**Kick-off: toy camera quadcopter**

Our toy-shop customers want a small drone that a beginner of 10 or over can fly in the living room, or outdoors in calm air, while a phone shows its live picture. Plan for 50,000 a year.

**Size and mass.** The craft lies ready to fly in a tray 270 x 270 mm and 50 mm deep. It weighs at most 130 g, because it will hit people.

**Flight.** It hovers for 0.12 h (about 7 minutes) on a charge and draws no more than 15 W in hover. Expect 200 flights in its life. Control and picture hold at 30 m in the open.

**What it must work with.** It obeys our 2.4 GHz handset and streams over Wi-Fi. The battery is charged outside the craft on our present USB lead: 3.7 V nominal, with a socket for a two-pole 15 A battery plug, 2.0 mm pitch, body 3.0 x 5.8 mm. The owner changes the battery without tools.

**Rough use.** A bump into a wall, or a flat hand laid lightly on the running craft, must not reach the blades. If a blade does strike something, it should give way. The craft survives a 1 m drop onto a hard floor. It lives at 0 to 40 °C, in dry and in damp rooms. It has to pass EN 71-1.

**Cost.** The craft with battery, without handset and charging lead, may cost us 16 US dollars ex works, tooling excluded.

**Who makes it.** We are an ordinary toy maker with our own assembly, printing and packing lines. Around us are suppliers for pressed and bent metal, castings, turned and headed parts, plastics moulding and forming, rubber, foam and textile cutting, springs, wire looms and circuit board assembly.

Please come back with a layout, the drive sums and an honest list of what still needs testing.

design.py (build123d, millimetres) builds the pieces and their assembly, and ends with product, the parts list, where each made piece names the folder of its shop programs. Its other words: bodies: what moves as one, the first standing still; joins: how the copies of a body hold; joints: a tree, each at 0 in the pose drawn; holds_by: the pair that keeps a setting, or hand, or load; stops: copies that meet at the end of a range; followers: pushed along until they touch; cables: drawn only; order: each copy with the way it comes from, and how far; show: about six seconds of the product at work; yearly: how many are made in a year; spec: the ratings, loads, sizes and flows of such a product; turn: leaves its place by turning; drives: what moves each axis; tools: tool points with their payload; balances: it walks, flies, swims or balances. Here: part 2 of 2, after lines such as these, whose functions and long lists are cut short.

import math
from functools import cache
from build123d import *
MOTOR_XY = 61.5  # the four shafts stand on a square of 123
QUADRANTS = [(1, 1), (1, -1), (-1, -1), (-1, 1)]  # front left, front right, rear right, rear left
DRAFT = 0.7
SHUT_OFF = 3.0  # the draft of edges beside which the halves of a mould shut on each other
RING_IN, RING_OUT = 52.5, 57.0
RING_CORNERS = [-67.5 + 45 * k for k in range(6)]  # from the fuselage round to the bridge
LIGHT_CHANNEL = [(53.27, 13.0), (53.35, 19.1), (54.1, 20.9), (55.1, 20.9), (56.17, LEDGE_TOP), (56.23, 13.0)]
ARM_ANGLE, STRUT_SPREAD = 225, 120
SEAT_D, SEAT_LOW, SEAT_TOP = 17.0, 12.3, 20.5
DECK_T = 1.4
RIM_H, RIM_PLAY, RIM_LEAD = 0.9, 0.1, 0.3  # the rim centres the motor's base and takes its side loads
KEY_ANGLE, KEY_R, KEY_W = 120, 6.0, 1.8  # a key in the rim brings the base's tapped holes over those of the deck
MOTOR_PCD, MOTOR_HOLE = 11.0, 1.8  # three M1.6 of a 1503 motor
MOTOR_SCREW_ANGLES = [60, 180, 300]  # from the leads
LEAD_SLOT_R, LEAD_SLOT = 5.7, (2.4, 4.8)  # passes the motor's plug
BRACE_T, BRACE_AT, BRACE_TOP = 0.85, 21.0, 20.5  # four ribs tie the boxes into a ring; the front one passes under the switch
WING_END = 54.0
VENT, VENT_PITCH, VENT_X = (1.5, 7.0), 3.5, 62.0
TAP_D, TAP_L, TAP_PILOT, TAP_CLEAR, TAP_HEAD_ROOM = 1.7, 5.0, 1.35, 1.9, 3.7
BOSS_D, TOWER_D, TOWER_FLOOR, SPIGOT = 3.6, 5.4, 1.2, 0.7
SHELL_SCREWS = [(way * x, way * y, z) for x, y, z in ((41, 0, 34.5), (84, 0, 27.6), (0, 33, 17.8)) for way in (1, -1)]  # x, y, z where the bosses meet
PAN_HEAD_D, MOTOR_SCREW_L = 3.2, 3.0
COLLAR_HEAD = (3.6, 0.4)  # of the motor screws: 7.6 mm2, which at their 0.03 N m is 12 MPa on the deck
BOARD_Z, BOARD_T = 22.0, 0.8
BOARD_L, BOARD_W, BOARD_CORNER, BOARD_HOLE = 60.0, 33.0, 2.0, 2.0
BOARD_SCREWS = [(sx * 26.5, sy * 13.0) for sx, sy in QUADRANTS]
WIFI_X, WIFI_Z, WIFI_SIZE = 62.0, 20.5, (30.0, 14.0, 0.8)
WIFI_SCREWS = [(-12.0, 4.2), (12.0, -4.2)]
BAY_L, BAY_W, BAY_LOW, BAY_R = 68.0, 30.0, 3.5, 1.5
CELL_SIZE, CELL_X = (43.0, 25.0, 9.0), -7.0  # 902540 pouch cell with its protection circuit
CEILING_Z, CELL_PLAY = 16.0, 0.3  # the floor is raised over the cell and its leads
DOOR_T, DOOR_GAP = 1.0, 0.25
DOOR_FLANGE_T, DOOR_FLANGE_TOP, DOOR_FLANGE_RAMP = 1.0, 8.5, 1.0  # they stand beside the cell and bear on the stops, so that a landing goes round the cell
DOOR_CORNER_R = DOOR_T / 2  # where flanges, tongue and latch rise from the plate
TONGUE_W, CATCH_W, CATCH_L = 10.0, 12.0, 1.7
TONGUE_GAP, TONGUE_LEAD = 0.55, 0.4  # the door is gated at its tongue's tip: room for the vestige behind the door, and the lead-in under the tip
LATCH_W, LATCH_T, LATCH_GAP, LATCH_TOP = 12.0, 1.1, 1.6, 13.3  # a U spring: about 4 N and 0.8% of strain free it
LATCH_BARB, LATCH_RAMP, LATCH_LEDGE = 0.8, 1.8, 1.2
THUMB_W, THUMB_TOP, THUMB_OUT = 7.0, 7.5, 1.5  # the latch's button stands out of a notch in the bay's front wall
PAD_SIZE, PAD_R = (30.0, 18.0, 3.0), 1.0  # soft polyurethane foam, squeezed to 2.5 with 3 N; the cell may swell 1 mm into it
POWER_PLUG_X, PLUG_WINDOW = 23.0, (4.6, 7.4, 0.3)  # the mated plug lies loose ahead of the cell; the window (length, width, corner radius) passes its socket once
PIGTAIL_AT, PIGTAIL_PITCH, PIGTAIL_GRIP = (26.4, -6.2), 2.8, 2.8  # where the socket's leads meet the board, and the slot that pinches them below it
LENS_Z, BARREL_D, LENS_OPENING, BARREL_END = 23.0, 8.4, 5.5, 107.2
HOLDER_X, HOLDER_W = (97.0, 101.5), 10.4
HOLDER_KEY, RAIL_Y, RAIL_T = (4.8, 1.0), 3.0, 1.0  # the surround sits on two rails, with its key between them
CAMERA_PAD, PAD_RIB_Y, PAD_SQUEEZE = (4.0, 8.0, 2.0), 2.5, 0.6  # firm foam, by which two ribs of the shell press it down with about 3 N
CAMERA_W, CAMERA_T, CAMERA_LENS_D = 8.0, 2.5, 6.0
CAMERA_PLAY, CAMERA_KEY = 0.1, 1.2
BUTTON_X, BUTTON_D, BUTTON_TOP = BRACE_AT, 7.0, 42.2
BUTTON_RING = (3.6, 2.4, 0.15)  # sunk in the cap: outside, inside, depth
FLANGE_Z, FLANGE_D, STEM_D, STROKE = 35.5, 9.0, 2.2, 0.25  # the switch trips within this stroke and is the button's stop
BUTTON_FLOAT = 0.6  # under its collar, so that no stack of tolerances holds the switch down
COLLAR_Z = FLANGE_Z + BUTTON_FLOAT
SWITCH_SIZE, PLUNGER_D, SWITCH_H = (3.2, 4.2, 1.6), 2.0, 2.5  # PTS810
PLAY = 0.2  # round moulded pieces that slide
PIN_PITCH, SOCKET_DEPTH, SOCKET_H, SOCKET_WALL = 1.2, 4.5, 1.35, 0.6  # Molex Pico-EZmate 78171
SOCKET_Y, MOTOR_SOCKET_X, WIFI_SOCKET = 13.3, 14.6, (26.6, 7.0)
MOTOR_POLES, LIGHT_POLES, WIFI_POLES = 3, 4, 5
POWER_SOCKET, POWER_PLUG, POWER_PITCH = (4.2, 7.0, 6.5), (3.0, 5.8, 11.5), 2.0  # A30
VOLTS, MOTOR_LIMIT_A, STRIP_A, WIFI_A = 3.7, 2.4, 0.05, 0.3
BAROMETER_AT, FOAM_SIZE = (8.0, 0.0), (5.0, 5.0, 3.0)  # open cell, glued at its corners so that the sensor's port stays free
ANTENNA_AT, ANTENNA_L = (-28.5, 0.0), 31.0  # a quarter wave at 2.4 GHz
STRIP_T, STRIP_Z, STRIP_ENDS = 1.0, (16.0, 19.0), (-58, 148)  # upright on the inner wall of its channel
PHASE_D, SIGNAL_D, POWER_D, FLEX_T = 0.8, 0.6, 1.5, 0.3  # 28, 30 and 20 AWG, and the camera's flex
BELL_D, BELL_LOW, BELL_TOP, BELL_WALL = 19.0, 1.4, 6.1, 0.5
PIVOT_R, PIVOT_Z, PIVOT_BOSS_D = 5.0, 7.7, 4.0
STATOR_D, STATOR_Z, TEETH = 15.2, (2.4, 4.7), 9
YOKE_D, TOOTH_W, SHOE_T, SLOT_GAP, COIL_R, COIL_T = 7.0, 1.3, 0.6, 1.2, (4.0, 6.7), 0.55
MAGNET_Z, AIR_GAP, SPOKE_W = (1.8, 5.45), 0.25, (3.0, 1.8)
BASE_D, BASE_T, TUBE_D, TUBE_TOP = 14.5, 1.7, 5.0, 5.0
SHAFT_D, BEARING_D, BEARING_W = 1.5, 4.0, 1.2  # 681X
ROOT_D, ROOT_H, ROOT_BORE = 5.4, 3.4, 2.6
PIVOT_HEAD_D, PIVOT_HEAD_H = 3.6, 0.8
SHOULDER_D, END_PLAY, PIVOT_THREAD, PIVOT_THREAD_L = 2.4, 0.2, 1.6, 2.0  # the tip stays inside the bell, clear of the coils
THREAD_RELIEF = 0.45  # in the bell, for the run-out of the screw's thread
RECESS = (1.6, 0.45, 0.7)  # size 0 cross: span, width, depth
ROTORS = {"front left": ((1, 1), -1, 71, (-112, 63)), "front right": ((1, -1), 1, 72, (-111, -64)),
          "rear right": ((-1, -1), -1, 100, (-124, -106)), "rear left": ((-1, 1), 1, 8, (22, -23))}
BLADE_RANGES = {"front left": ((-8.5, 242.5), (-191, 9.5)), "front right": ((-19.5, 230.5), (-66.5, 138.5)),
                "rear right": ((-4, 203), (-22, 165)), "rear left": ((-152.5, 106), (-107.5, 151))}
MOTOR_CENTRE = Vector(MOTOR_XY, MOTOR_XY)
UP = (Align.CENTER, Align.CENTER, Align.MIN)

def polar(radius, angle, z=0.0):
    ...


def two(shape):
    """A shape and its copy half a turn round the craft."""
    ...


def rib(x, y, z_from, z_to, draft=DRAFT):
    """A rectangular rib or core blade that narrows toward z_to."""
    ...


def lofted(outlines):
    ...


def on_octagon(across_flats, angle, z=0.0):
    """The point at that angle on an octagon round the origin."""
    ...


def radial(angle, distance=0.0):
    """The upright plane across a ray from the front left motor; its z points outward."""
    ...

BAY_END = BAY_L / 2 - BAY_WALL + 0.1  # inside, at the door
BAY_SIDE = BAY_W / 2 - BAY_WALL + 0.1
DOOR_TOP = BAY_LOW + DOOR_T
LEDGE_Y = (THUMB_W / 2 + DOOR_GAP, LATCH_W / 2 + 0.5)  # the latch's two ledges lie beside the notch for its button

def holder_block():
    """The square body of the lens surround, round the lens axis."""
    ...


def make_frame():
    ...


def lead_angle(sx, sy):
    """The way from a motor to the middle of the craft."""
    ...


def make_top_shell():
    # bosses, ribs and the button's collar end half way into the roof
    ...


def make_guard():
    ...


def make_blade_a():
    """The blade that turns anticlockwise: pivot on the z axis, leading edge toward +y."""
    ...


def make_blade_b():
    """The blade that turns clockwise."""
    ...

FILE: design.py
@cache
def make_blade_screw():
    """A headed shoulder screw of class 10.9 with a cross recess; its origin is where the shoulder bottoms."""
    under_head = ROOT_H - PIVOT_HEAD_H + 0.1 + END_PLAY
    with BuildPart() as screw:
        with BuildSketch(Plane.XZ) as half:
            Polygon((0, -PIVOT_THREAD_L), (PIVOT_THREAD / 2, -PIVOT_THREAD_L), (PIVOT_THREAD / 2, 0), (SHOULDER_D / 2, 0), (SHOULDER_D / 2, under_head),
                    (PIVOT_HEAD_D / 2, under_head), (PIVOT_HEAD_D / 2, under_head + PIVOT_HEAD_H), (0, under_head + PIVOT_HEAD_H), align=None)
            fillet(half.vertices().group_by(Axis.Y)[-1].sort_by(Axis.X)[-1], 0.25)
        revolve(axis=Axis.Z)
        with BuildSketch(Plane.XY.offset(under_head + PIVOT_HEAD_H)):
            Rectangle(*RECESS[:2])
            Rectangle(*RECESS[:2], rotation=90)
        extrude(amount=-RECESS[2], mode=Mode.SUBTRACT)
    return screw.part


# ================================================================ small mouldings and pads
def along_lens(x):
    return Plane((x, 0, 0), x_dir=(0, 1, 0), z_dir=(1, 0, 0))


def camera_outline(x, grow=0.0):
    """The camera's square with its one cut corner."""
    with BuildSketch(along_lens(x)) as outline:
        Rectangle(CAMERA_W + grow, CAMERA_W + grow)
        corners = outline.vertices().sort_by(lambda v: v.X + v.Y)
        chamfer(corners[-1], CAMERA_KEY)
        fillet(outline.vertices().sort_by(lambda v: v.X + v.Y)[:3], 0.5)
    return outline.sketch


@cache
def make_lens_surround():
    """Holds the camera in the nose; built round the lens axis, at its x in the craft."""
    back, front = HOLDER_X
    with BuildPart() as surround:
        add(holder_block())
        with BuildSketch(along_lens(back)), Locations((0, -HOLDER_W / 2)):
            RectangleRounded(HOLDER_KEY[0], 2 * HOLDER_KEY[1], 0.4)
        extrude(amount=front - back - 1, taper=DRAFT)
        with BuildSketch(along_lens(front)):
            Circle(BARREL_D / 2)
        extrude(amount=BARREL_END - front, taper=DRAFT)
        fillet(surround.edges().group_by(Axis.X)[-1], 0.7)
        # the pocket is close at its floor and has a lead-in
        levels = ((back, 0.7), (back + 0.6, 0.06), (front - 1, 0))
        loft([camera_outline(x, CAMERA_PLAY + grow) for x, grow in levels], ruled=True, mode=Mode.SUBTRACT)
        with BuildSketch(along_lens(front - 1)):
            Circle(CAMERA_LENS_D / 2 + 0.15)
        extrude(amount=BARREL_END - front, taper=DRAFT, mode=Mode.SUBTRACT)
        with BuildSketch(along_lens(BARREL_END)):
            Circle(LENS_OPENING / 2)
        extrude(amount=-1.5, mode=Mode.SUBTRACT)
    return surround.part


STEM_LOW = BOARD_Z + BOARD_T + SWITCH_H


@cache
def make_power_button():
    """Cap, flange and stem in one; built on its axis, at its height in the craft."""
    rim, wall, lean = BUTTON_D / 2, 1.0, math.tan(math.radians(DRAFT))
    low = FLANGE_Z - wall
    with BuildPart() as button:
        with BuildSketch(Plane.XZ) as half:
            Polygon((0, BUTTON_TOP), (rim - 0.08, BUTTON_TOP), (rim, FLANGE_Z), (FLANGE_D / 2, FLANGE_Z), (FLANGE_D / 2, low), (rim - wall, low),
                    (rim - wall - 0.08, BUTTON_TOP - 1.15), (STEM_D / 2, BUTTON_TOP - 1.15), (STEM_D / 2 - lean * (BUTTON_TOP - STEM_LOW), STEM_LOW), (0, STEM_LOW), align=None)
            fillet(half.vertices().group_by(Axis.Y)[-1].sort_by(Axis.X)[-1], 0.4)
        revolve(axis=Axis.Z)
        with BuildSketch(Plane.XY.offset(BUTTON_TOP)):
            Circle(BUTTON_RING[0] / 2)
            Circle(BUTTON_RING[1] / 2, mode=Mode.SUBTRACT)
        extrude(amount=-BUTTON_RING[2], mode=Mode.SUBTRACT)
    return button.part


LATCH_FACE = BAY_END - LATCH_LEDGE - 0.05  # the latch's free leg, just behind its ledges
LATCH_ROOT = LATCH_FACE - LATCH_T - LATCH_GAP  # where the door's plate ends in the fixed leg


def latch_arch(wall, low, half_width):
    """The outside of the latch's U, or with wall the room between its legs."""
    middle, radius = LATCH_ROOT + LATCH_GAP / 2, LATCH_GAP / 2 + LATCH_T - wall
    spring = LATCH_TOP - LATCH_GAP / 2 - LATCH_T
    lean = (spring - BAY_LOW) * math.tan(math.radians(DRAFT))
    with BuildPart() as arch:
        with BuildSketch(Plane.XZ):
            with BuildLine():
                bow = ThreePointArc((middle - radius + lean, spring), (middle, spring + radius - lean), (middle + radius - lean, spring))
                Polyline(bow @ 1, (middle + radius, low), (middle - radius, low), bow @ 0)
            make_face()
        extrude(amount=half_width, both=True)
    return arch.part


def between_flanks(x, width):
    """The room between the leaning flanks of the door's latch or tongue, which is as wide as that at the door's face."""
    return rib(x, (-width / 2, width / 2), BAY_LOW, LATCH_TOP + 1, draft=SHUT_OFF)


def door_latch():
    """A U spring. Its free leg has two barbs that hook over the bay's ledges, and between them a hollow button."""
    barb = [(LATCH_FACE - 0.5, DOOR_TOP), (LATCH_FACE + LATCH_BARB, DOOR_TOP), (LATCH_FACE + LATCH_BARB, DOOR_TOP + 0.4), (LATCH_FACE - 0.1, DOOR_TOP + 0.4 + LATCH_RAMP),
            (LATCH_FACE - 0.5, DOOR_TOP + 0.4 + LATCH_RAMP)]
    end, side = BAY_L / 2 + THUMB_OUT, THUMB_W / 2
    with BuildPart() as latch:
        add(latch_arch(0, BAY_LOW, LATCH_W))
        add([lofted([[(x, way * y, z) for x, z in barb] for y in (LEDGE_Y[0], LATCH_W)]) for way in (1, -1)])
        add(between_flanks((0, end), LATCH_W), mode=Mode.INTERSECT)
        add(rib((LATCH_FACE - 0.5, end), (-side, side), BAY_LOW, THUMB_TOP))
        add(rib((LATCH_FACE + 0.1, end - DOOR_T), (DOOR_T - side, side - DOOR_T), THUMB_TOP + 1, DOOR_TOP), mode=Mode.SUBTRACT)
        add(latch_arch(LATCH_T, BAY_LOW - 1, LATCH_W), mode=Mode.SUBTRACT)
    return latch.part


TONGUE_TIP, TONGUE_ROOT = -BAY_END + TONGUE_GAP, -BAY_END + CATCH_L + DOOR_GAP
TONGUE_LOW = DOOR_TOP + PLAY


def door_tongue():
    """Hooks over the catch in the bay's rear wall."""
    top = TONGUE_LOW + DOOR_T
    with BuildPart() as tongue:
        with BuildSketch(Plane.XZ):
            Polygon((TONGUE_ROOT + 1.3, DOOR_TOP), (TONGUE_ROOT + DOOR_T, top), (TONGUE_TIP, top), (TONGUE_TIP, TONGUE_LOW + TONGUE_LEAD), (TONGUE_TIP + TONGUE_LEAD, TONGUE_LOW),
                    (TONGUE_ROOT, TONGUE_LOW), (TONGUE_ROOT, DOOR_TOP), align=None)
        extrude(amount=TONGUE_W, both=True)
        add(between_flanks((-BAY_L, 0), TONGUE_W), mode=Mode.INTERSECT)
    return tongue.part


@cache
def make_battery_door():
    end, side = BAY_END - DOOR_GAP, BAY_SIDE - DOOR_GAP
    with BuildPart() as door:
        with BuildSketch(Plane.XY.offset(BAY_LOW)):
            with Locations((TONGUE_TIP, 0)):
                RectangleRounded(end - TONGUE_TIP, 2 * side, 1, align=(Align.MIN, Align.CENTER))
            with Locations((TONGUE_ROOT, 0)):
                Rectangle(5, CATCH_W + 2 * DOOR_GAP, align=(Align.MAX, Align.CENTER), mode=Mode.SUBTRACT)
            with Locations((LATCH_ROOT - 0.2, 0)):
                Rectangle(10, LATCH_W + 2, align=(Align.MIN, Align.CENTER), mode=Mode.SUBTRACT)
            with Locations((19, 0)), GridLocations(VENT_PITCH, 0, 3, 1):
                SlotOverall(2 * VENT[1], VENT[0], rotation=90, mode=Mode.SUBTRACT)
        extrude(amount=DOOR_T)
        # a flange along each edge, whose ramped ends lead it into the bay
        with BuildPart(mode=Mode.PRIVATE) as flange:
            add(rib((-end + 1.5, end - 1.5), (side - DOOR_FLANGE_T, side), DOOR_TOP, DOOR_FLANGE_TOP, draft=0.5))
            chamfer(flange.edges().group_by(Axis.Z)[-1].filter_by(Axis.Y), DOOR_FLANGE_RAMP)
        add(two(flange.part))
        add([door_tongue(), door_latch()])
        # the inside corners along both flanges and across the roots of tongue and latch
        corners = door.edges().filter_by_position(Axis.Z, DOOR_TOP - 0.01, DOOR_TOP + 0.01).filter_by(lambda e: e.length > TONGUE_W / 2 and e.is_interior)
        fillet(corners.filter_by(lambda e: e.center().X < LATCH_ROOT), DOOR_CORNER_R)
    return door.part


def foam_pad(size):
    with BuildPart() as pad:
        with BuildSketch():
            RectangleRounded(*size[:2], PAD_R)
        extrude(amount=size[2])
    return pad.part


def make_battery_pad():
    return foam_pad(PAD_SIZE)


def make_camera_pad():
    return foam_pad(CAMERA_PAD)


@cache
def make_flight_board():
    with BuildPart() as board:
        with BuildSketch() as outline:
            Rectangle(BOARD_L, BOARD_W)
            chamfer(outline.vertices(), BOARD_CORNER)
            with Locations(*BOARD_SCREWS):
                Circle(BOARD_HOLE / 2, mode=Mode.SUBTRACT)
        extrude(amount=BOARD_T)
    return board.part


# ================================================================ the bought motor, part by part; z = 0 is its seat, the leads leave toward +x
def tube(outer, inner, z_from, z_to):
    with BuildPart() as ring:
        with BuildSketch(Plane.XY.offset(z_from)):
            Circle(outer / 2)
            Circle(inner / 2, mode=Mode.SUBTRACT)
        extrude(amount=z_to - z_from)
    return ring.part


def make_motor_base():
    with BuildPart() as base:
        with BuildSketch():
            Circle(BASE_D / 2)
            with Locations(*[polar(MOTOR_PCD / 2, angle) for angle in MOTOR_SCREW_ANGLES]):
                Circle(PIVOT_THREAD / 2, mode=Mode.SUBTRACT)
            with Locations((LEAD_SLOT_R + 1, 0)):
                Rectangle(LEAD_SLOT[0] + 2, 4 * PHASE_D, mode=Mode.SUBTRACT)
            with PolarLocations(KEY_R - 0.2, 1, start_angle=KEY_ANGLE):
                Rectangle(3, KEY_W + RIM_PLAY, align=(Align.MIN, Align.CENTER), mode=Mode.SUBTRACT)
        extrude(amount=BASE_T)
        Cylinder(TUBE_D / 2, TUBE_TOP, align=UP)
        Cylinder(BEARING_D / 2 - 0.5, TUBE_TOP, align=UP, mode=Mode.SUBTRACT)
        with Locations((0, 0, 0), (0, 0, TUBE_TOP - BEARING_W)):
            Cylinder(BEARING_D / 2, BEARING_W, align=UP, mode=Mode.SUBTRACT)
    return base.part


def make_motor_stator():
    """The stack of laminations: a yoke and nine teeth with shoes."""
    with BuildPart() as stator:
        with BuildSketch(Plane.XY.offset(STATOR_Z[0])):
            Circle(STATOR_D / 2)
            Circle(STATOR_D / 2 - SHOE_T, mode=Mode.SUBTRACT)
            with PolarLocations(STATOR_D / 2, TEETH, start_angle=180 / TEETH):
                Rectangle(3, SLOT_GAP, mode=Mode.SUBTRACT)
            with PolarLocations((STATOR_D - SHOE_T) / 4, TEETH):
                Rectangle((STATOR_D - SHOE_T) / 2, TOOTH_W)
            Circle(YOKE_D / 2)
            Circle(TUBE_D / 2, mode=Mode.SUBTRACT)
        extrude(amount=STATOR_Z[1] - STATOR_Z[0])
    return stator.part


def make_motor_winding():
    """Nine coils and the ring of wires that links them."""
    middle, stack = sum(STATOR_Z) / 2, STATOR_Z[1] - STATOR_Z[0]
    with BuildPart() as coil:
        with BuildSketch(Plane((COIL_R[0], 0, middle), x_dir=(0, 1, 0), z_dir=(1, 0, 0))):
            RectangleRounded(TOOTH_W + 2.6 * COIL_T, stack + 2 * COIL_T, COIL_T + 0.2)
            Rectangle(TOOTH_W, stack, mode=Mode.SUBTRACT)
        extrude(amount=COIL_R[1] - COIL_R[0])
    with BuildPart() as winding:
        with PolarLocations(0, TEETH):
            add(coil.part)
        add(tube(2 * COIL_R[0] + 0.6, 2 * COIL_R[0] - 0.8, STATOR_Z[0] - COIL_T + 0.1, STATOR_Z[0] - 0.05))
    return winding.part


def make_motor_bearing():
    return tube(BEARING_D, SHAFT_D + 0.04, 0, BEARING_W)


def make_motor_bell():
    """A bright cup with four windows, two tapped pivot bosses and the shaft."""
    with BuildPart() as bell:
        add(tube(BELL_D, BELL_D - 2 * BELL_WALL, BELL_LOW, BELL_TOP - 0.3))
        chamfer(bell.edges().filter_by(lambda e: e.geom_type == GeomType.CIRCLE and e.radius > BELL_D / 2 - 0.1), 0.2)
        with BuildSketch(Plane.XY.offset(MAGNET_Z[1])):
            Rectangle(BELL_D, SPOKE_W[0])
            Rectangle(SPOKE_W[1], BELL_D)
            Circle(TUBE_D / 2 + 0.3)
            Circle(BELL_D / 2 - 0.3, mode=Mode.INTERSECT)
        extrude(amount=BELL_TOP - MAGNET_Z[1])
        with Locations((PIVOT_R, 0, MAGNET_Z[1]), (-PIVOT_R, 0, MAGNET_Z[1])):
            Cylinder(PIVOT_BOSS_D / 2, PIVOT_Z - MAGNET_Z[1], align=UP)
            Cylinder(PIVOT_THREAD / 2, PIVOT_Z, align=UP, mode=Mode.SUBTRACT)
        with Locations((PIVOT_R, 0, PIVOT_Z - THREAD_RELIEF), (-PIVOT_R, 0, PIVOT_Z - THREAD_RELIEF)):
            Cylinder(PIVOT_THREAD / 2 + 0.03, THREAD_RELIEF, align=UP, mode=Mode.SUBTRACT)
        with Locations((0, 0, TUBE_TOP + 0.05)):
            Cylinder(SHAFT_D / 2 + 0.5, PIVOT_Z - TUBE_TOP - 0.9, align=UP)
        with Locations((0, 0, -1.0)):
            Cylinder(SHAFT_D / 2, PIVOT_Z + 0.5, align=UP)
        add(tube(SHAFT_D + 1, SHAFT_D - 0.4, -0.4, -0.05), mode=Mode.SUBTRACT)
    return bell.part


def make_motor_magnet():
    """The bonded ring, magnetised with twelve poles."""
    return tube(BELL_D - 2 * BELL_WALL, STATOR_D + 2 * AIR_GAP, *MAGNET_Z)


def make_motor_clip():
    with BuildPart() as clip:
        add(tube(2.9, SHAFT_D - 0.4, -0.37, -0.05))
        Box(2, SHAFT_D - 0.7, 1, align=(Align.MIN, Align.CENTER, Align.CENTER), mode=Mode.SUBTRACT)
    return clip.part


# ================================================================ other bought parts
def make_camera():
    """An 8 x 8 camera module; built like the lens surround."""
    floor = HOLDER_X[1] - 1
    with BuildPart() as camera:
        extrude(camera_outline(floor), -CAMERA_T)
        with BuildSketch(along_lens(floor)):
            Circle(CAMERA_LENS_D / 2)
        extrude(amount=BARREL_END - floor - 1.1)
        with BuildSketch(along_lens(BARREL_END - 1.1)):
            Circle(LENS_OPENING / 2 - 0.15)
        extrude(amount=0.7)
        with BuildSketch(along_lens(BARREL_END - 0.4)):
            Circle(1.2)
        extrude(amount=-0.4, taper=45, mode=Mode.SUBTRACT)
    return camera.part


def make_wifi_board():
    """The bought Wi-Fi video board, with its radio chip, memory, crystal and flex connector."""
    length, width, thick = WIFI_SIZE
    with BuildPart() as module:
        with BuildSketch():
            RectangleRounded(length, width, 1)
            with Locations(*WIFI_SCREWS):
                Circle(BOARD_HOLE / 2, mode=Mode.SUBTRACT)
        extrude(amount=thick)
        for x, y, size in ((0, 0, (7, 7, 0.9)), (-7, 2.5, (4, 5, 1.5)), (-7, -3.5, (3.2, 2.5, 0.8)), (6.3, 3, (2.9, 1.6, 1.1)), (12.6, 2.8, (3.6, 7, 1.2))):
            with Locations((x, y, thick)):
                Box(*size, align=UP)
    return module.part


def make_battery():
    with BuildPart() as cell:
        Box(*CELL_SIZE, align=(Align.CENTER, Align.CENTER, Align.MAX))
        fillet(cell.edges().filter_by(Axis.X), 2)
        chamfer(cell.faces().filter_by(Axis.X).edges(), 0.5)
    return cell.part


def make_barometer_foam():
    return foam_pad(FOAM_SIZE)


def make_led_strip():
    """A flexible strip, bent round the front left ring with its LEDs facing out; built round the shaft."""
    (low_r, low_z), (top_r, top_z) = LIGHT_CHANNEL[:2]
    angles = [STRIP_ENDS[0], *RING_CORNERS[1:-1], STRIP_ENDS[1]]
    with BuildPart() as strip:
        for z in STRIP_Z:
            back = low_r + (top_r - low_r) * (z - low_z) / (top_z - low_z)
            with BuildSketch(Plane.XY.offset(z)):
                Polygon(*[on_octagon(back + STRIP_T, angle) for angle in angles], *[on_octagon(back, angle) for angle in reversed(angles)], align=None)
        loft(ruled=True)
    return strip.part


def plug_body(pins, grow=0.0):
    """The outline of a wire plug with the key at one corner; the wires leave toward +y."""
    width, depth = (pins + 0.5) * PIN_PITCH + grow, SOCKET_DEPTH - 2 * SOCKET_WALL + grow
    with BuildSketch(Plane.XY.offset(0.3)) as outline:
        Rectangle(width, depth)
        chamfer(outline.vertices().group_by(Axis.Y)[0].sort_by(Axis.X)[0], 0.7)
    return outline.sketch


def socket(pins):
    with BuildPart() as header:
        Box((pins + 0.5) * PIN_PITCH + 2 * SOCKET_WALL, SOCKET_DEPTH, SOCKET_H, align=UP)
        extrude(plug_body(pins), SOCKET_H, mode=Mode.SUBTRACT)
        with Locations((0, SOCKET_DEPTH / 2, 0.65)):
            Box(pins * PIN_PITCH, 2, SOCKET_H, align=UP, mode=Mode.SUBTRACT)
    return header.part


def plug(pins):
    with BuildPart() as housing:
        extrude(plug_body(pins, 0.04), SOCKET_H)
        chamfer(housing.edges().group_by(Axis.Z)[0], 0.15)
    return housing.part


def power_plug_body(grow=0.0):
    with BuildSketch() as outline:
        Rectangle(POWER_PLUG[0] + grow, POWER_PLUG[1] + grow)
        chamfer(outline.vertices().group_by(Axis.X)[0], 0.7)
    return outline.sketch


def make_battery_socket():
    """Hangs on the board's pigtail: z = 0 is the end where its leads enter."""
    with BuildPart() as header:
        Box(*POWER_SOCKET, align=(Align.CENTER, Align.CENTER, Align.MAX))
        extrude(Pos(0, 0, -1) * power_plug_body(), POWER_SOCKET[2], dir=(0, 0, -1), mode=Mode.SUBTRACT)
    return header.part


def make_battery_plug():
    with BuildPart() as housing:
        extrude(Pos(0, 0, -1) * power_plug_body(0.04), POWER_PLUG[2], dir=(0, 0, -1))
        chamfer(housing.edges().group_by(Axis.Z)[-1], 0.3)
    return housing.part


def make_switch():
    with BuildPart() as case:
        Box(*SWITCH_SIZE, align=UP)
        with Locations((0, 0, SWITCH_SIZE[2] - 0.8 - STROKE)):
            Cylinder(PLUNGER_D / 2 + 0.35, 0.5 + STROKE, align=UP, mode=Mode.SUBTRACT)
            Cylinder(PLUNGER_D / 2 + 0.05, SWITCH_H, align=UP, mode=Mode.SUBTRACT)
    return case.part


def make_switch_plunger():
    with BuildPart() as plunger, Locations((0, 0, SWITCH_SIZE[2] - 0.8)):
        Cylinder(PLUNGER_D / 2 + 0.3, 0.5, align=UP)
        Cylinder(PLUNGER_D / 2, SWITCH_H - SWITCH_SIZE[2] + 0.8, align=UP)
    return plunger.part


def pan_screw(d, length, head_h, tip_d, tip_l):
    with BuildPart() as screw:
        with BuildSketch(Plane.XZ):
            Polygon((0, -length), (tip_d / 2, -length), (d / 2, tip_l - length), (d / 2, 0), (PAN_HEAD_D / 2, 0), (PAN_HEAD_D / 2, 0.5 * head_h),
                    (PAN_HEAD_D / 3, head_h), (0, head_h), align=None)
        revolve(axis=Axis.Z)
        with BuildSketch(Plane.XY.offset(head_h)):
            Rectangle(*RECESS[:2])
            Rectangle(*RECESS[:2], rotation=90)
        extrude(amount=-RECESS[2], mode=Mode.SUBTRACT)
    return screw.part


def make_tapping_screw():
    return pan_screw(TAP_D, TAP_L, 1.4, 0.3, 1.35)


def make_motor_screw():
    with BuildPart() as screw:
        add(pan_screw(PIVOT_THREAD, MOTOR_SCREW_L, 1.3, 1.2, 0.2))
        Cylinder(COLLAR_HEAD[0] / 2, COLLAR_HEAD[1], align=UP)
    return screw.part


# ================================================================ places
BOARD_TOP = BOARD_Z + BOARD_T
FLIP = Rot(180, 0, 0)
SEATS = [Pos(sx * MOTOR_XY, sy * MOTOR_XY, SEAT_TOP) * Rot(0, 0, lead_angle(sx, sy)) for (sx, sy), *_ in ROTORS.values()]
BELLS = [Pos(sx * MOTOR_XY, sy * MOTOR_XY, SEAT_TOP) * Rot(0, 0, angle) for (sx, sy), _, angle, _ in ROTORS.values()]
# rotor, which of its two, hand, swing and place of each blade
BLADES = [(name, k, hand, swing, bell * Rot(0, 0, 180 * k) * Pos(PIVOT_R, 0, PIVOT_Z))
          for bell, (name, (_, hand, _, swings)) in zip(BELLS, ROTORS.items()) for k, swing in enumerate(swings)]
MOTOR_SOCKETS = [Pos(sx * MOTOR_SOCKET_X, sy * SOCKET_Y, BOARD_TOP) * Rot(0, 0, 90 - 90 * sy) for sx, sy in QUADRANTS]
PLUG_Z, PLUG_END = DOOR_TOP + POWER_SOCKET[0] / 2, (1 + POWER_PLUG[2]) / 2
POWER_PAIR = Location(Plane((POWER_PLUG_X, PLUG_END, PLUG_Z), x_dir=(0, 0, 1), z_dir=(0, 1, 0)))  # across the bay, flat on the door
SIGNAL_SOCKETS = [Pos(0, SOCKET_Y, BOARD_TOP), Pos(0, -SOCKET_Y, BOARD_TOP) * Rot(0, 0, 180)]  # for the lights
WIFI_PAIR = Pos(*WIFI_SOCKET, BOARD_TOP) * Rot(0, 0, -90)

if __name__ == "__main__":
    base, stator, winding, bearing = make_motor_base(), make_motor_stator(), make_motor_winding(), make_motor_bearing()
    bell, magnet, clip = make_motor_bell(), make_motor_magnet(), make_motor_clip()
    tapping_screw, motor_screw, strip = make_tapping_screw(), make_motor_screw(), make_led_strip()
    motor_socket, motor_plug, signal_socket, signal_plug = socket(MOTOR_POLES), plug(MOTOR_POLES), socket(LIGHT_POLES), plug(LIGHT_POLES)
    wifi_socket, wifi_plug = socket(WIFI_POLES), plug(WIFI_POLES)

    assembly = Compound(children=[
        Location() * make_frame(),  # Frame-1
        Location() * make_top_shell(),  # Top shell-1
        *[Rot(0, 0, angle) * make_guard() for angle in (0, 180)],  # Guard
        *[seat * base for seat in SEATS],  # Motor base
        *[seat * stator for seat in SEATS],  # Motor stator
        *[seat * winding for seat in SEATS],  # Motor winding
        *[seat * Pos(0, 0, z) * bearing for seat in SEATS for z in (0, TUBE_TOP - BEARING_W)],  # Motor bearing
        *[place * bell for place in BELLS],  # Motor bell
        *[place * magnet for place in BELLS],  # Motor magnet
        *[place * clip for place in BELLS],  # Motor clip
        *[seat * Pos(polar(MOTOR_PCD / 2, angle, -DECK_T)) * FLIP * motor_screw for seat in SEATS for angle in MOTOR_SCREW_ANGLES],  # Motor screw
        *[pivot * Rot(0, 0, swing) * make_blade_a() for _, _, hand, swing, pivot in BLADES if hand > 0],  # Blade A
        *[pivot * Rot(0, 0, swing) * make_blade_b() for _, _, hand, swing, pivot in BLADES if hand < 0],  # Blade B
        *[pivot * make_blade_screw() for *_, pivot in BLADES],  # Blade screw
        *[Pos(sx * MOTOR_XY, sy * MOTOR_XY) * Rot(0, 0, lead_angle(sx, sy) - ARM_ANGLE) * strip for sx, sy in QUADRANTS],  # LED strip
        Pos(0, 0, BOARD_Z) * make_flight_board(),  # Flight board-1
        Pos(*BAROMETER_AT, BOARD_TOP) * make_barometer_foam(),  # Barometer foam-1
        Pos(BUTTON_X, 0, BOARD_TOP) * make_switch(),  # Switch-1
        Pos(BUTTON_X, 0, BOARD_TOP) * make_switch_plunger(),  # Switch plunger-1
        Pos(BUTTON_X, 0, 0) * make_power_button(),  # Power button-1
        *[place * motor_socket for place in MOTOR_SOCKETS],  # Motor socket
        *[place * motor_plug for place in MOTOR_SOCKETS],  # Motor plug
        *[place * signal_socket for place in SIGNAL_SOCKETS],  # Signal socket
        *[place * signal_plug for place in SIGNAL_SOCKETS],  # Signal plug
        WIFI_PAIR * wifi_socket,  # WiFi socket-1
        WIFI_PAIR * wifi_plug,  # WiFi plug-1
        POWER_PAIR * make_battery_socket(),  # Battery socket-1
        POWER_PAIR * make_battery_plug(),  # Battery plug-1
        Pos(WIFI_X, 0, WIFI_Z) * make_wifi_board(),  # WiFi board-1
        Pos(0, 0, LENS_Z) * make_lens_surround(),  # Lens surround-1
        Pos(0, 0, LENS_Z) * make_camera(),  # Camera-1
        Pos(sum(HOLDER_X) / 2, 0, LENS_Z + HOLDER_W / 2 - 0.03) * make_camera_pad(),  # Camera pad-1
        Pos(CELL_X, 0, CEILING_Z) * make_battery(),  # Battery-1
        Location() * make_battery_door(),  # Battery door-1
        Pos(CELL_X, 0, DOOR_TOP) * make_battery_pad(),  # Battery pad-1
        *[Pos(x, y, BOARD_TOP) * tapping_screw for x, y in BOARD_SCREWS],  # Board screw
        *[Pos(WIFI_X + x, y, WIFI_Z + WIFI_SIZE[2]) * tapping_screw for x, y in WIFI_SCREWS],  # Board screw
        *[Pos(x, y, z - TOWER_FLOOR) * FLIP * tapping_screw for x, y, z in SHELL_SCREWS],  # Shell screw
    ])


# ================================================================ wiring
def cable(d, colour, way, sx=1, sy=1):
    """A lead through (point, direction) pairs of the frame, mirrored into a quadrant."""
    flip = lambda v: [round(c, 2) for c in (sx * v.X, sy * v.Y, v.Z)]
    return {"d": d, "finish": colour + " plastic", "through": [["frame", flip(Vector(point)), flip(Vector(heading).normalized())] for point, heading in way]}


WIRE_Z = BOARD_TOP + 1.15  # where wires leave a plug
PLUG_FACE = SOCKET_DEPTH / 2 - SOCKET_WALL


def phase_way(k):
    """From the winding down through the seat, along the arm and up to its plug; k is -1, 0 or 1."""
    inward, down = polar(1, ARM_ANGLE), (0, 0, -1)
    at = lambda r, z: radial(ARM_ANGLE, r).from_local_coords((k * PHASE_D, z))
    pin_x = MOTOR_SOCKET_X + k * PIN_PITCH
    return [(at(LEAD_SLOT_R, SEAT_TOP + STATOR_Z[0] - COIL_T), down), (at(LEAD_SLOT_R, 19.6), down), (at(LEAD_SLOT_R + 3.2, 16.4), inward),
            (at(RING_IN + 1.2, 16.4), inward), (at(RING_IN + 4.6, BRACE_TOP), inward * 0.1 + (0, 0, 1)),
            ((17.4 + 0.7 * k, 19.8 - 0.7 * k, WIRE_Z), (-1, -0.7, 0)), ((pin_x, SOCKET_Y + PLUG_FACE, WIRE_Z), (0, -1, 0))]


def light_way(k):
    """From the plug past the screw tower, through the bridge and into the ring; k is 0 or 1."""
    out, side = (0, 1, 0), k * (SIGNAL_D + 0.2)
    pin_x = (k + 0.5) * PIN_PITCH
    in_ring = lambda angle, r: MOTOR_CENTRE + on_octagon(r, angle, 17.0 + side)
    return [((pin_x, SOCKET_Y + PLUG_FACE, WIRE_Z), out), ((pin_x, SOCKET_Y + 4, WIRE_Z), out), ((4.2 + side, 32, 17.2), out), ((0.8 + side, WING_END - 6, 16.8), out),
            ((0.8 + side, WING_END + 3, 16.8), out), ((3.5 + side, 77, 17.4), out), (in_ring(154.5, 54.9), polar(1, 42)), (in_ring(STRIP_ENDS[1], 53.9), polar(1, 42))]


def wifi_way(k):
    """Power and serial data, past the front screw tower; k is 0 to 3."""
    y, ahead = WIFI_SOCKET[1] + (k - (WIFI_POLES - 1) / 2) * PIN_PITCH, (1, 0, 0)
    bunch, pad_x = 4.1 + k * 0.8, WIFI_X - WIFI_SIZE[0] / 2 + 4.5
    return [((WIFI_SOCKET[0] + PLUG_FACE, y, WIRE_Z), ahead), ((WIFI_SOCKET[0] + 4, y, WIRE_Z), ahead), ((40, bunch, 25), ahead), ((43.5, bunch, 25.3), ahead),
            ((pad_x - 1.5, (k - 3.5) * 1.2 + 1.2, 25), (0.6, -0.6, -0.5)), ((pad_x, (k - 3.5) * 1.2 - 0.8, WIFI_Z + WIFI_SIZE[2]), (0, 0, -1))]


def camera_way(k):
    """The camera's flex, past the nose screw tower; k is -1, 0 or 1."""
    ahead, y = (1, 0, 0), k * 0.6
    return [((WIFI_X + 14.4, 4.6 + y, WIFI_Z + 1.5), ahead), ((84, 5.3 + y, LENS_Z), ahead), ((94, 1.5 + y, LENS_Z), (1, -0.2, 0)), ((HOLDER_X[1] - 1 - CAMERA_T, 1 + y, LENS_Z), ahead)]


LOOP_Z = CEILING_Z - POWER_D / 2 - 0.3  # the slack of the battery's leads lies under the bay's ceiling
LOOP_Y = PLUG_END + (LOOP_Z - PLUG_Z) / 2 + 0.5


def battery_way(side):
    """The cell's own leads, over 30 mm long: across the bay and round to the plug."""
    x, over, cell_end = POWER_PLUG_X + side * POWER_PITCH / 2, 20.2 + side * POWER_D / 2, CELL_X + CELL_SIZE[0] / 2
    return [((cell_end, 7.0 + side * POWER_PITCH / 2, LOOP_Z - 1.5), (1, 0, 0)), ((over, 1.3, LOOP_Z), (0, -1, 0)), ((over, -PLUG_END, LOOP_Z), (0, -1, 0)),
            (((x + over) / 2, -LOOP_Y, (LOOP_Z + PLUG_Z) / 2), (0.3, 0, -1)), ((x, -PLUG_END, PLUG_Z), (0, 1, 0))]


def pigtail_way(side):
    """The socket's 33 mm leads: round, back across the bay and up through their grip to the board. Cell and mated plug come out of the bay together, 14 mm clear of its rim."""
    x, over = POWER_PLUG_X + side * POWER_PITCH / 2, PIGTAIL_AT[0] - 0.4 + side * POWER_D / 2
    return [((x, PLUG_END, PLUG_Z), (0, 1, 0)), (((x + over) / 2, LOOP_Y, (LOOP_Z + PLUG_Z) / 2), (0.3, 0, 1)), ((over, PLUG_END, LOOP_Z), (0, -1, 0)),
            ((over, PIGTAIL_AT[1] + 5, LOOP_Z - 0.6), (0, -1, 0)), ((over, PIGTAIL_AT[1] + 0.6, CEILING_Z + 1.2), (0, -0.5, 1)),
            ((PIGTAIL_AT[0] + side * PIGTAIL_PITCH / 2, PIGTAIL_AT[1], BOARD_Z), (0, 0, 1))]


# One rail, 3.7 V from the 800 mAh 25C cell (20 A, with its protection circuit), by 20 AWG leads, the 15 A plug, the pigtail on J1, the 15 A fuse F1
# and the main switch Q27 and Q28: 4 A in hover, 10.2 A with all four drivers at their limit.
# It feeds four drivers (each an EFM8, three half bridges of 5 A and a 20 milliohm shunt with an amplifier of gain 20, by which it holds its motor to 2.4 A and shuts a jammed one off),
# which reach the motors by three 28 AWG leads on the 2.5 A plugs J2 to J5 (2.0 A rms a contact at the limit);
# the four LED strips (50 mA each) through Q25 and the four-pole J6 and J7; and the Wi-Fi board (300 mA, with serial data) through Q26 and the five-pole J8. The camera hangs on the Wi-Fi board's flex.
# The 3.0 V rail (regulator U9, 60 mA) feeds the flight processor, the driver controllers and their amplifiers, the inertial sensor, the barometer and the receiver, all on the board.
# There are no brakes or encoders: the drivers read the idle winding. The power button toggles U10, which works the main switch and U9 without the processor:
# one press cuts the drives and all else, and under 10 uA remain. The cell is lifted out and charged on its USB lead, a separate article.
# The two grey wires are antennas and end free.
CABLES = [
    *[cable(PHASE_D, colour, phase_way(k), sx, sy) for sx, sy in QUADRANTS for k, colour in ((-1, "red"), (0, "black"), (1, "blue"))],
    *[cable(SIGNAL_D, colour, light_way(k), sx, sy) for sx, sy in QUADRANTS for k, colour in enumerate(("black", "red"))],
    *[cable(SIGNAL_D, colour, wifi_way(k)) for k, colour in enumerate(("red", "black", "yellow", "green"))],
    *[cable(POWER_D, colour, way(side)) for way in (battery_way, pigtail_way) for side, colour in ((1, "red"), (-1, "black"))],
    *[cable(FLEX_T, "#b8742a", camera_way(k)) for k in (-1, 0, 1)],
    cable(SIGNAL_D, "grey", [((*ANTENNA_AT, BOARD_TOP), (0, 0, 1)), ((ANTENNA_AT[0] - 3, 0.8, BOARD_TOP + 2.8), (-1, 0.5, 0)), ((-41, 5.2, 25), (-1, 0, 0)),
                             ((ANTENNA_AT[0] - ANTENNA_L + 3, 5.5, 20), (-1, 0, -0.2))]),
    cable(SIGNAL_D, "grey", [((WIFI_X + 3, -5.8, WIFI_Z + WIFI_SIZE[2]), (0, 0, 1)), ((WIFI_X + 6, -5.8, 24.3), (1, 0, 0)), ((WIFI_X + ANTENNA_L + 1, -5.8, 24.3), (1, 0, 0))]),
]


# ================================================================ the product
def copies(piece, count, first=1):
    return [f"{piece}-{k}" for k in range(first, first + count)]


def blade_copy(index):
    hand = BLADES[index][2]
    return f"Blade {'A' if hand > 0 else 'B'}-{sum(b[2] == hand for b in BLADES[:index + 1])}"


def motor_copies(n):
    fixed = [f"Motor base-{n}", f"Motor stator-{n}", f"Motor winding-{n}", *copies("Motor bearing", 2, 2 * n - 1)]
    return fixed, [f"Motor bell-{n}", f"Motor magnet-{n}", f"Motor clip-{n}"]


def tapped(at, z_from, z_to):
    return {"male": False, "d": PIVOT_THREAD, "pitch": 0.35, "from": [at.X, at.Y, z_from], "to": [at.X, at.Y, z_to]}


def blade_name(name, k):
    return f"{name} blade {k + 1}"


def spun(turns):
    return {f"{name} rotor": hand * 360 * turns for name, (_, hand, *_) in ROTORS.items()}


MOTOR = "brushless outrunner motor 1503, 9 slots 12 poles, 4500 rpm/V, 0.3 ohm, 3.7 V 3 A"
SWITCH = "tactile switch PTS810, 4 N"
WHITE, BLACK, ABOVE, BELOW = "#f3f2f6 plastic", "#38383a plastic", [0, 0, 1], [0, 0, -1]

product = {
    "name": "Gear2Play",
    "yearly": 50000,
    "balances": True,
    "pieces": {
        "Frame": {"folder": "frame", "material": "PP", "finish": WHITE},
        "Top shell": {"folder": "top_shell", "material": "PP", "finish": WHITE},
        # frame, shell and guards are of one resin, an impact copolymer of PP, so that the guards' barbs keep their hold in damp air and in the cold
        "Guard": {"folder": "guard", "material": "PP", "finish": WHITE},
        "Blade A": {"folder": "blade_a", "material": "PA6", "finish": BLACK},
        "Blade B": {"folder": "blade_b", "material": "PA6", "finish": BLACK},
        "Blade screw": {"folder": "blade_screw", "material": "bolt steel 23MnB4", "finish": "blackened steel",
                        "threads": [{"male": True, "d": PIVOT_THREAD, "pitch": 0.35, "from": [0, 0, 0], "to": [0, 0, -PIVOT_THREAD_L]}]},
        "Lens surround": {"folder": "lens_surround", "material": "ABS", "finish": WHITE},
        "Power button": {"folder": "power_button", "material": "ABS", "finish": WHITE},
        "Battery door": {"folder": "battery_door", "material": "ABS", "finish": WHITE},
        "Battery pad": {"folder": "battery_pad", "material": "foam", "finish": "black foam"},
        "Camera pad": {"folder": "camera_pad", "material": "foam", "finish": "black foam"},
        "Barometer foam": {"folder": "barometer_foam", "material": "foam", "finish": "black foam"},
        "Flight board": {"folder": "flight_board", "material": "FR4", "finish": "green plastic"},
        "Motor base": {"bought": MOTOR, "material": "aluminium", "finish": "aluminium", "grams": 0.7,
                       "threads": [tapped(polar(MOTOR_PCD / 2, angle), 0, BASE_T) for angle in MOTOR_SCREW_ANGLES]},
        "Motor stator": {"bought": MOTOR, "material": "steel", "finish": "dark green paint", "grams": 1.4},
        "Motor winding": {"bought": MOTOR, "material": "copper", "finish": "copper", "grams": 0.9},
        "Motor bearing": {"bought": MOTOR, "material": "steel", "finish": "steel", "grams": 0.1},
        "Motor bell": {"bought": MOTOR, "material": "steel", "finish": "nickel", "grams": 1.7,
                       "threads": [tapped(polar(PIVOT_R, angle), PIVOT_Z - THREAD_RELIEF, MAGNET_Z[1]) for angle in (0, 180)]},
        "Motor magnet": {"bought": MOTOR, "material": "bonded neodymium", "finish": "black paint", "grams": 1.1},
        "Motor clip": {"bought": MOTOR, "material": "steel", "finish": "blackened steel", "grams": 0.01},
        "Motor screw": {"bought": "collar-head machine screw M1.6 x 3, cross recess", "material": "steel", "finish": "zinc steel", "grams": 0.12,
                        "threads": [{"male": True, "d": PIVOT_THREAD, "pitch": 0.35, "from": [0, 0, 0], "to": [0, 0, -MOTOR_SCREW_L]}]},
        "Board screw": {"bought": "TAPPING 1.7x5"},
        "Shell screw": {"bought": "TAPPING 1.7x5"},
        "LED strip": {"bought": "flexible LED strip, 3 wide, silicone coated, with resistors, 3.7 V 0.2 W", "material": "silicone", "finish": "#f8f6ee plastic", "grams": 0.7},
        "Switch": {"bought": SWITCH, "material": "PA6", "finish": "steel", "grams": 0.05},
        "Switch plunger": {"bought": SWITCH, "material": "PA6", "finish": "black plastic", "grams": 0.01},
        "Motor socket": {"bought": "Pico-EZmate board socket, 3 poles, 2.5 A", "material": "PA6", "finish": "#e8dfc8 plastic", "grams": 0.05},
        "Motor plug": {"bought": "Pico-EZmate wire plug, 3 poles, 2.5 A", "material": "PA6", "finish": "black plastic", "grams": 0.04},
        "Signal socket": {"bought": "Pico-EZmate board socket, 4 poles", "material": "PA6", "finish": "#e8dfc8 plastic", "grams": 0.06},
        "Signal plug": {"bought": "Pico-EZmate wire plug, 4 poles", "material": "PA6", "finish": "black plastic", "grams": 0.05},
        "WiFi socket": {"bought": "Pico-EZmate board socket, 5 poles", "material": "PA6", "finish": "#e8dfc8 plastic", "grams": 0.07},
        "WiFi plug": {"bought": "Pico-EZmate wire plug, 5 poles", "material": "PA6", "finish": "black plastic", "grams": 0.06},
        "Battery socket": {"bought": "A30 wire socket, 2 poles, 15 A", "material": "PA6", "finish": "white plastic", "grams": 0.25},
        "Battery plug": {"bought": "A30 wire plug, 2 poles, 15 A", "material": "PA6", "finish": "white plastic", "grams": 0.25},
        "WiFi board": {"bought": "2.4 GHz Wi-Fi video module 30 x 14, 3.7 V 1.1 W", "material": "FR4", "finish": "#1d4f8f plastic", "grams": 1.6},
        "Camera": {"bought": "CMOS camera module 8 x 8 with lens and flex", "material": "ABS", "finish": "#4a4248 plastic", "grams": 0.5},
        "Battery": {"bought": "lithium-polymer cell 902540, 3.7 V 800 mAh 25C, with protection circuit and thermistor", "material": "aluminium", "finish": "aluminium", "grams": 19},
    },
    "bodies": {
        "frame": ["Frame-1"],
        "button": ["Power button-1"],
        "plunger": ["Switch plunger-1"],
        **{f"{name} rotor": [*motor_copies(n)[1], *copies("Blade screw", 2, 2 * n - 1)] for n, name in enumerate(ROTORS, 1)},
        **{blade_name(name, k): [blade_copy(index)] for index, (name, k, *_) in enumerate(BLADES)},
    },
    "joins": [
        *[[guard, "Frame-1", "snap"] for guard in copies("Guard", 2)],
        ["Battery door-1", "Frame-1", "snap"],
        *[[f"Blade screw-{n}", f"Motor bell-{(n + 1) // 2}", "glue"] for n in range(1, 9)],
        *[[f"Motor screw-{n}", f"Motor base-{(n + 2) // 3}", "glue"] for n in range(1, 13)],
        # the soft strip is pushed into the slots of five ribs, with no screw or spring
        *[[strip, "Frame-1", "clamp"] for strip in copies("LED strip", 4)],
        *[[part, "Flight board-1", "solder"] for part in (*copies("Motor socket", 4), *copies("Signal socket", 2), "WiFi socket-1", "Switch-1")],
        # plugs hold by their contacts' friction and pull out by hand
        *[[f"{kind} plug-{n}", f"{kind} socket-{n}", "press"] for kind, count in (("Motor", 4), ("Signal", 2), ("WiFi", 1), ("Battery", 1)) for n in range(1, count + 1)],
        ["Barometer foam-1", "Flight board-1", "glue"],
        ["Battery pad-1", "Battery door-1", "glue"],
        ["Camera-1", "Lens surround-1", "glue"],
        ["Camera pad-1", "Lens surround-1", "glue"],
        ["Battery socket-1", "Battery door-1", "rests"],
    ],
    "joints": [
        *[{"name": f"{name} rotor", "type": "hinge", "on": "frame", "moves": f"{name} rotor", "at": list(seat.position), "axis": ABOVE} for name, seat in zip(ROTORS, SEATS)],
        *[{"name": blade_name(name, k), "type": "hinge", "on": f"{name} rotor", "moves": blade_name(name, k), "at": list(pivot.position), "axis": ABOVE,
           "range": list(BLADE_RANGES[name][k])} for name, k, *_, pivot in BLADES],
        {"name": "button", "type": "slide", "on": "frame", "moves": "button", "at": [BUTTON_X, 0, COLLAR_Z], "axis": BELOW, "range": [-BUTTON_FLOAT, STROKE], "holds_by": "hand"},
        {"name": "switch", "type": "slide", "on": "frame", "moves": "plunger", "at": [BUTTON_X, 0, STEM_LOW], "axis": BELOW, "range": [0, STROKE],
         "holds_by": ["Switch plunger-1", "Switch-1"]},
    ],
    "followers": [{"joint": "switch", "between": ["Switch plunger-1", "Power button-1"], "toward": -1}],
    "stops": [
        *[{"joint": blade_name(name, k), "at": end, "between": [blade_copy(index), blade_copy(index ^ 1)]} for index, (name, k, *_) in enumerate(BLADES) for end in BLADE_RANGES[name][k]],
        {"joint": "button", "at": -BUTTON_FLOAT, "between": ["Power button-1", "Top shell-1"]},
        {"joint": "button", "at": STROKE, "between": ["Power button-1", "Switch plunger-1"]},
        *[{"joint": "switch", "at": end, "between": ["Switch plunger-1", "Switch-1"]} for end in (0, STROKE)],
    ],
    # 4500 rpm/V gives 2.1 mN m an ampere: 1.5 A for good, and 4.8 mN m at the drivers' limit of 2.4 A, less 0.1 A idle.
    # A rotor takes 2.2 mN m in hover, at 8,600 rpm, and 4.4 at 12,000, where the four lift twice the craft's weight and need 3.6 V
    "drives": [{"joint": f"{name} rotor", "by": [f"Motor stator-{n}", f"Motor magnet-{n}"], "rated": 0.003, "peak": 0.0048, "speed": 72000, "brake": False}
               for n, name in enumerate(ROTORS, 1)],
    "tools": [{"on": "Camera-1", "at": [BARREL_END, 0, LENS_Z], "payload_kg": 0}],
    "cables": CABLES,
    "order": [
        {"put": ["Frame-1"]},
        # each motor is held down in its keyed rim while its screws are driven
        *[step for n in range(1, 5) for step in ({"put": sum(motor_copies(n), []), "from": ABOVE, "travel": 15},
                                                 {"put": copies("Motor screw", 3, 3 * n - 2), "from": BELOW, "travel": 25})],
        # the leads of motors and strips are threaded and pressed into their channels by hand
        {"put": copies("LED strip", 4), "from": BELOW, "travel": 20},
        {"group": "flight board", "steps": [
            {"put": ["Flight board-1"]},
            {"put": [*copies("Motor socket", 4), *copies("Signal socket", 2), "WiFi socket-1"], "from": ABOVE, "travel": 10},
            {"put": ["Switch-1", "Switch plunger-1"], "from": ABOVE, "travel": 10},
            {"put": ["Barometer foam-1"], "from": ABOVE, "travel": 10}]},
        # the socket on the board's pigtail drops through the keyhole into the bay, and its leads slide into the grip
        {"put": ["@flight board"], "from": ABOVE, "travel": 30},
        {"put": ["WiFi board-1"], "from": ABOVE, "travel": 20},
        {"put": copies("Board screw", 6), "from": ABOVE, "travel": 20},
        {"put": [*copies("Motor plug", 4), *copies("Signal plug", 2), "WiFi plug-1"], "from": ABOVE, "travel": 15},
        {"group": "camera", "steps": [{"put": ["Lens surround-1"]}, {"put": ["Camera-1"], "from": [-1, 0, 0], "travel": 15},
                                      {"put": ["Camera pad-1"], "from": ABOVE, "travel": 10}]},
        {"put": ["@camera"], "from": ABOVE, "travel": 20},
        # a strip of tape keeps the loose button in the shell while this is lowered
        {"group": "top", "steps": [{"put": ["Top shell-1"]}, {"put": ["Power button-1"], "from": BELOW, "travel": 30}]},
        {"put": ["@top"], "from": ABOVE, "travel": 30},
        {"put": copies("Shell screw", 6), "from": BELOW, "travel": 40},
        *[{"put": [blade_copy(index) for index in range(k, 8, 2)], "from": ABOVE, "travel": 20} for k in (1, 0)],
        {"put": copies("Blade screw", 8), "from": ABOVE, "travel": 20},
        *[{"put": [guard], "from": ABOVE, "travel": 35} for guard in copies("Guard", 2)],
        {"put": ["Battery-1"], "from": BELOW, "travel": 20},
        # the plug is mated outside the bay, on the slack of both leads, and tucked in
        {"group": "plug", "steps": [{"put": ["Battery socket-1"]}, {"put": ["Battery plug-1"], "from": [0, -1, 0], "travel": 8}]},
        {"put": ["@plug"], "from": BELOW, "travel": 15},
        {"group": "door", "steps": [{"put": ["Battery door-1"]}, {"put": ["Battery pad-1"], "from": ABOVE, "travel": 10}]},
        {"put": ["@door"], "turn": {"at": [-BAY_END + CATCH_L, 0, DOOR_TOP], "axis": [0, 1, 0], "angle": 20}, "path": [[2.8, 0, -1.0], [0, 0, -15]]},
    ],
    "show": [
        {"move": {"button": STROKE}, "seconds": 0.4},
        {"move": {"button": 0}, "light": True, "seconds": 0.4},
        {"move": {**spun(1), **{blade_name(name, k): -swing for name, k, _, swing, _ in BLADES}}, "seconds": 1.6},
        {"move": spun(9), "seconds": 3.6, "steady": True},
    ],
    "spec": {"size": [240, 240, None], "grams": 105, "volts": VOLTS, "watts": 15, "run_hours": 0.12},
}
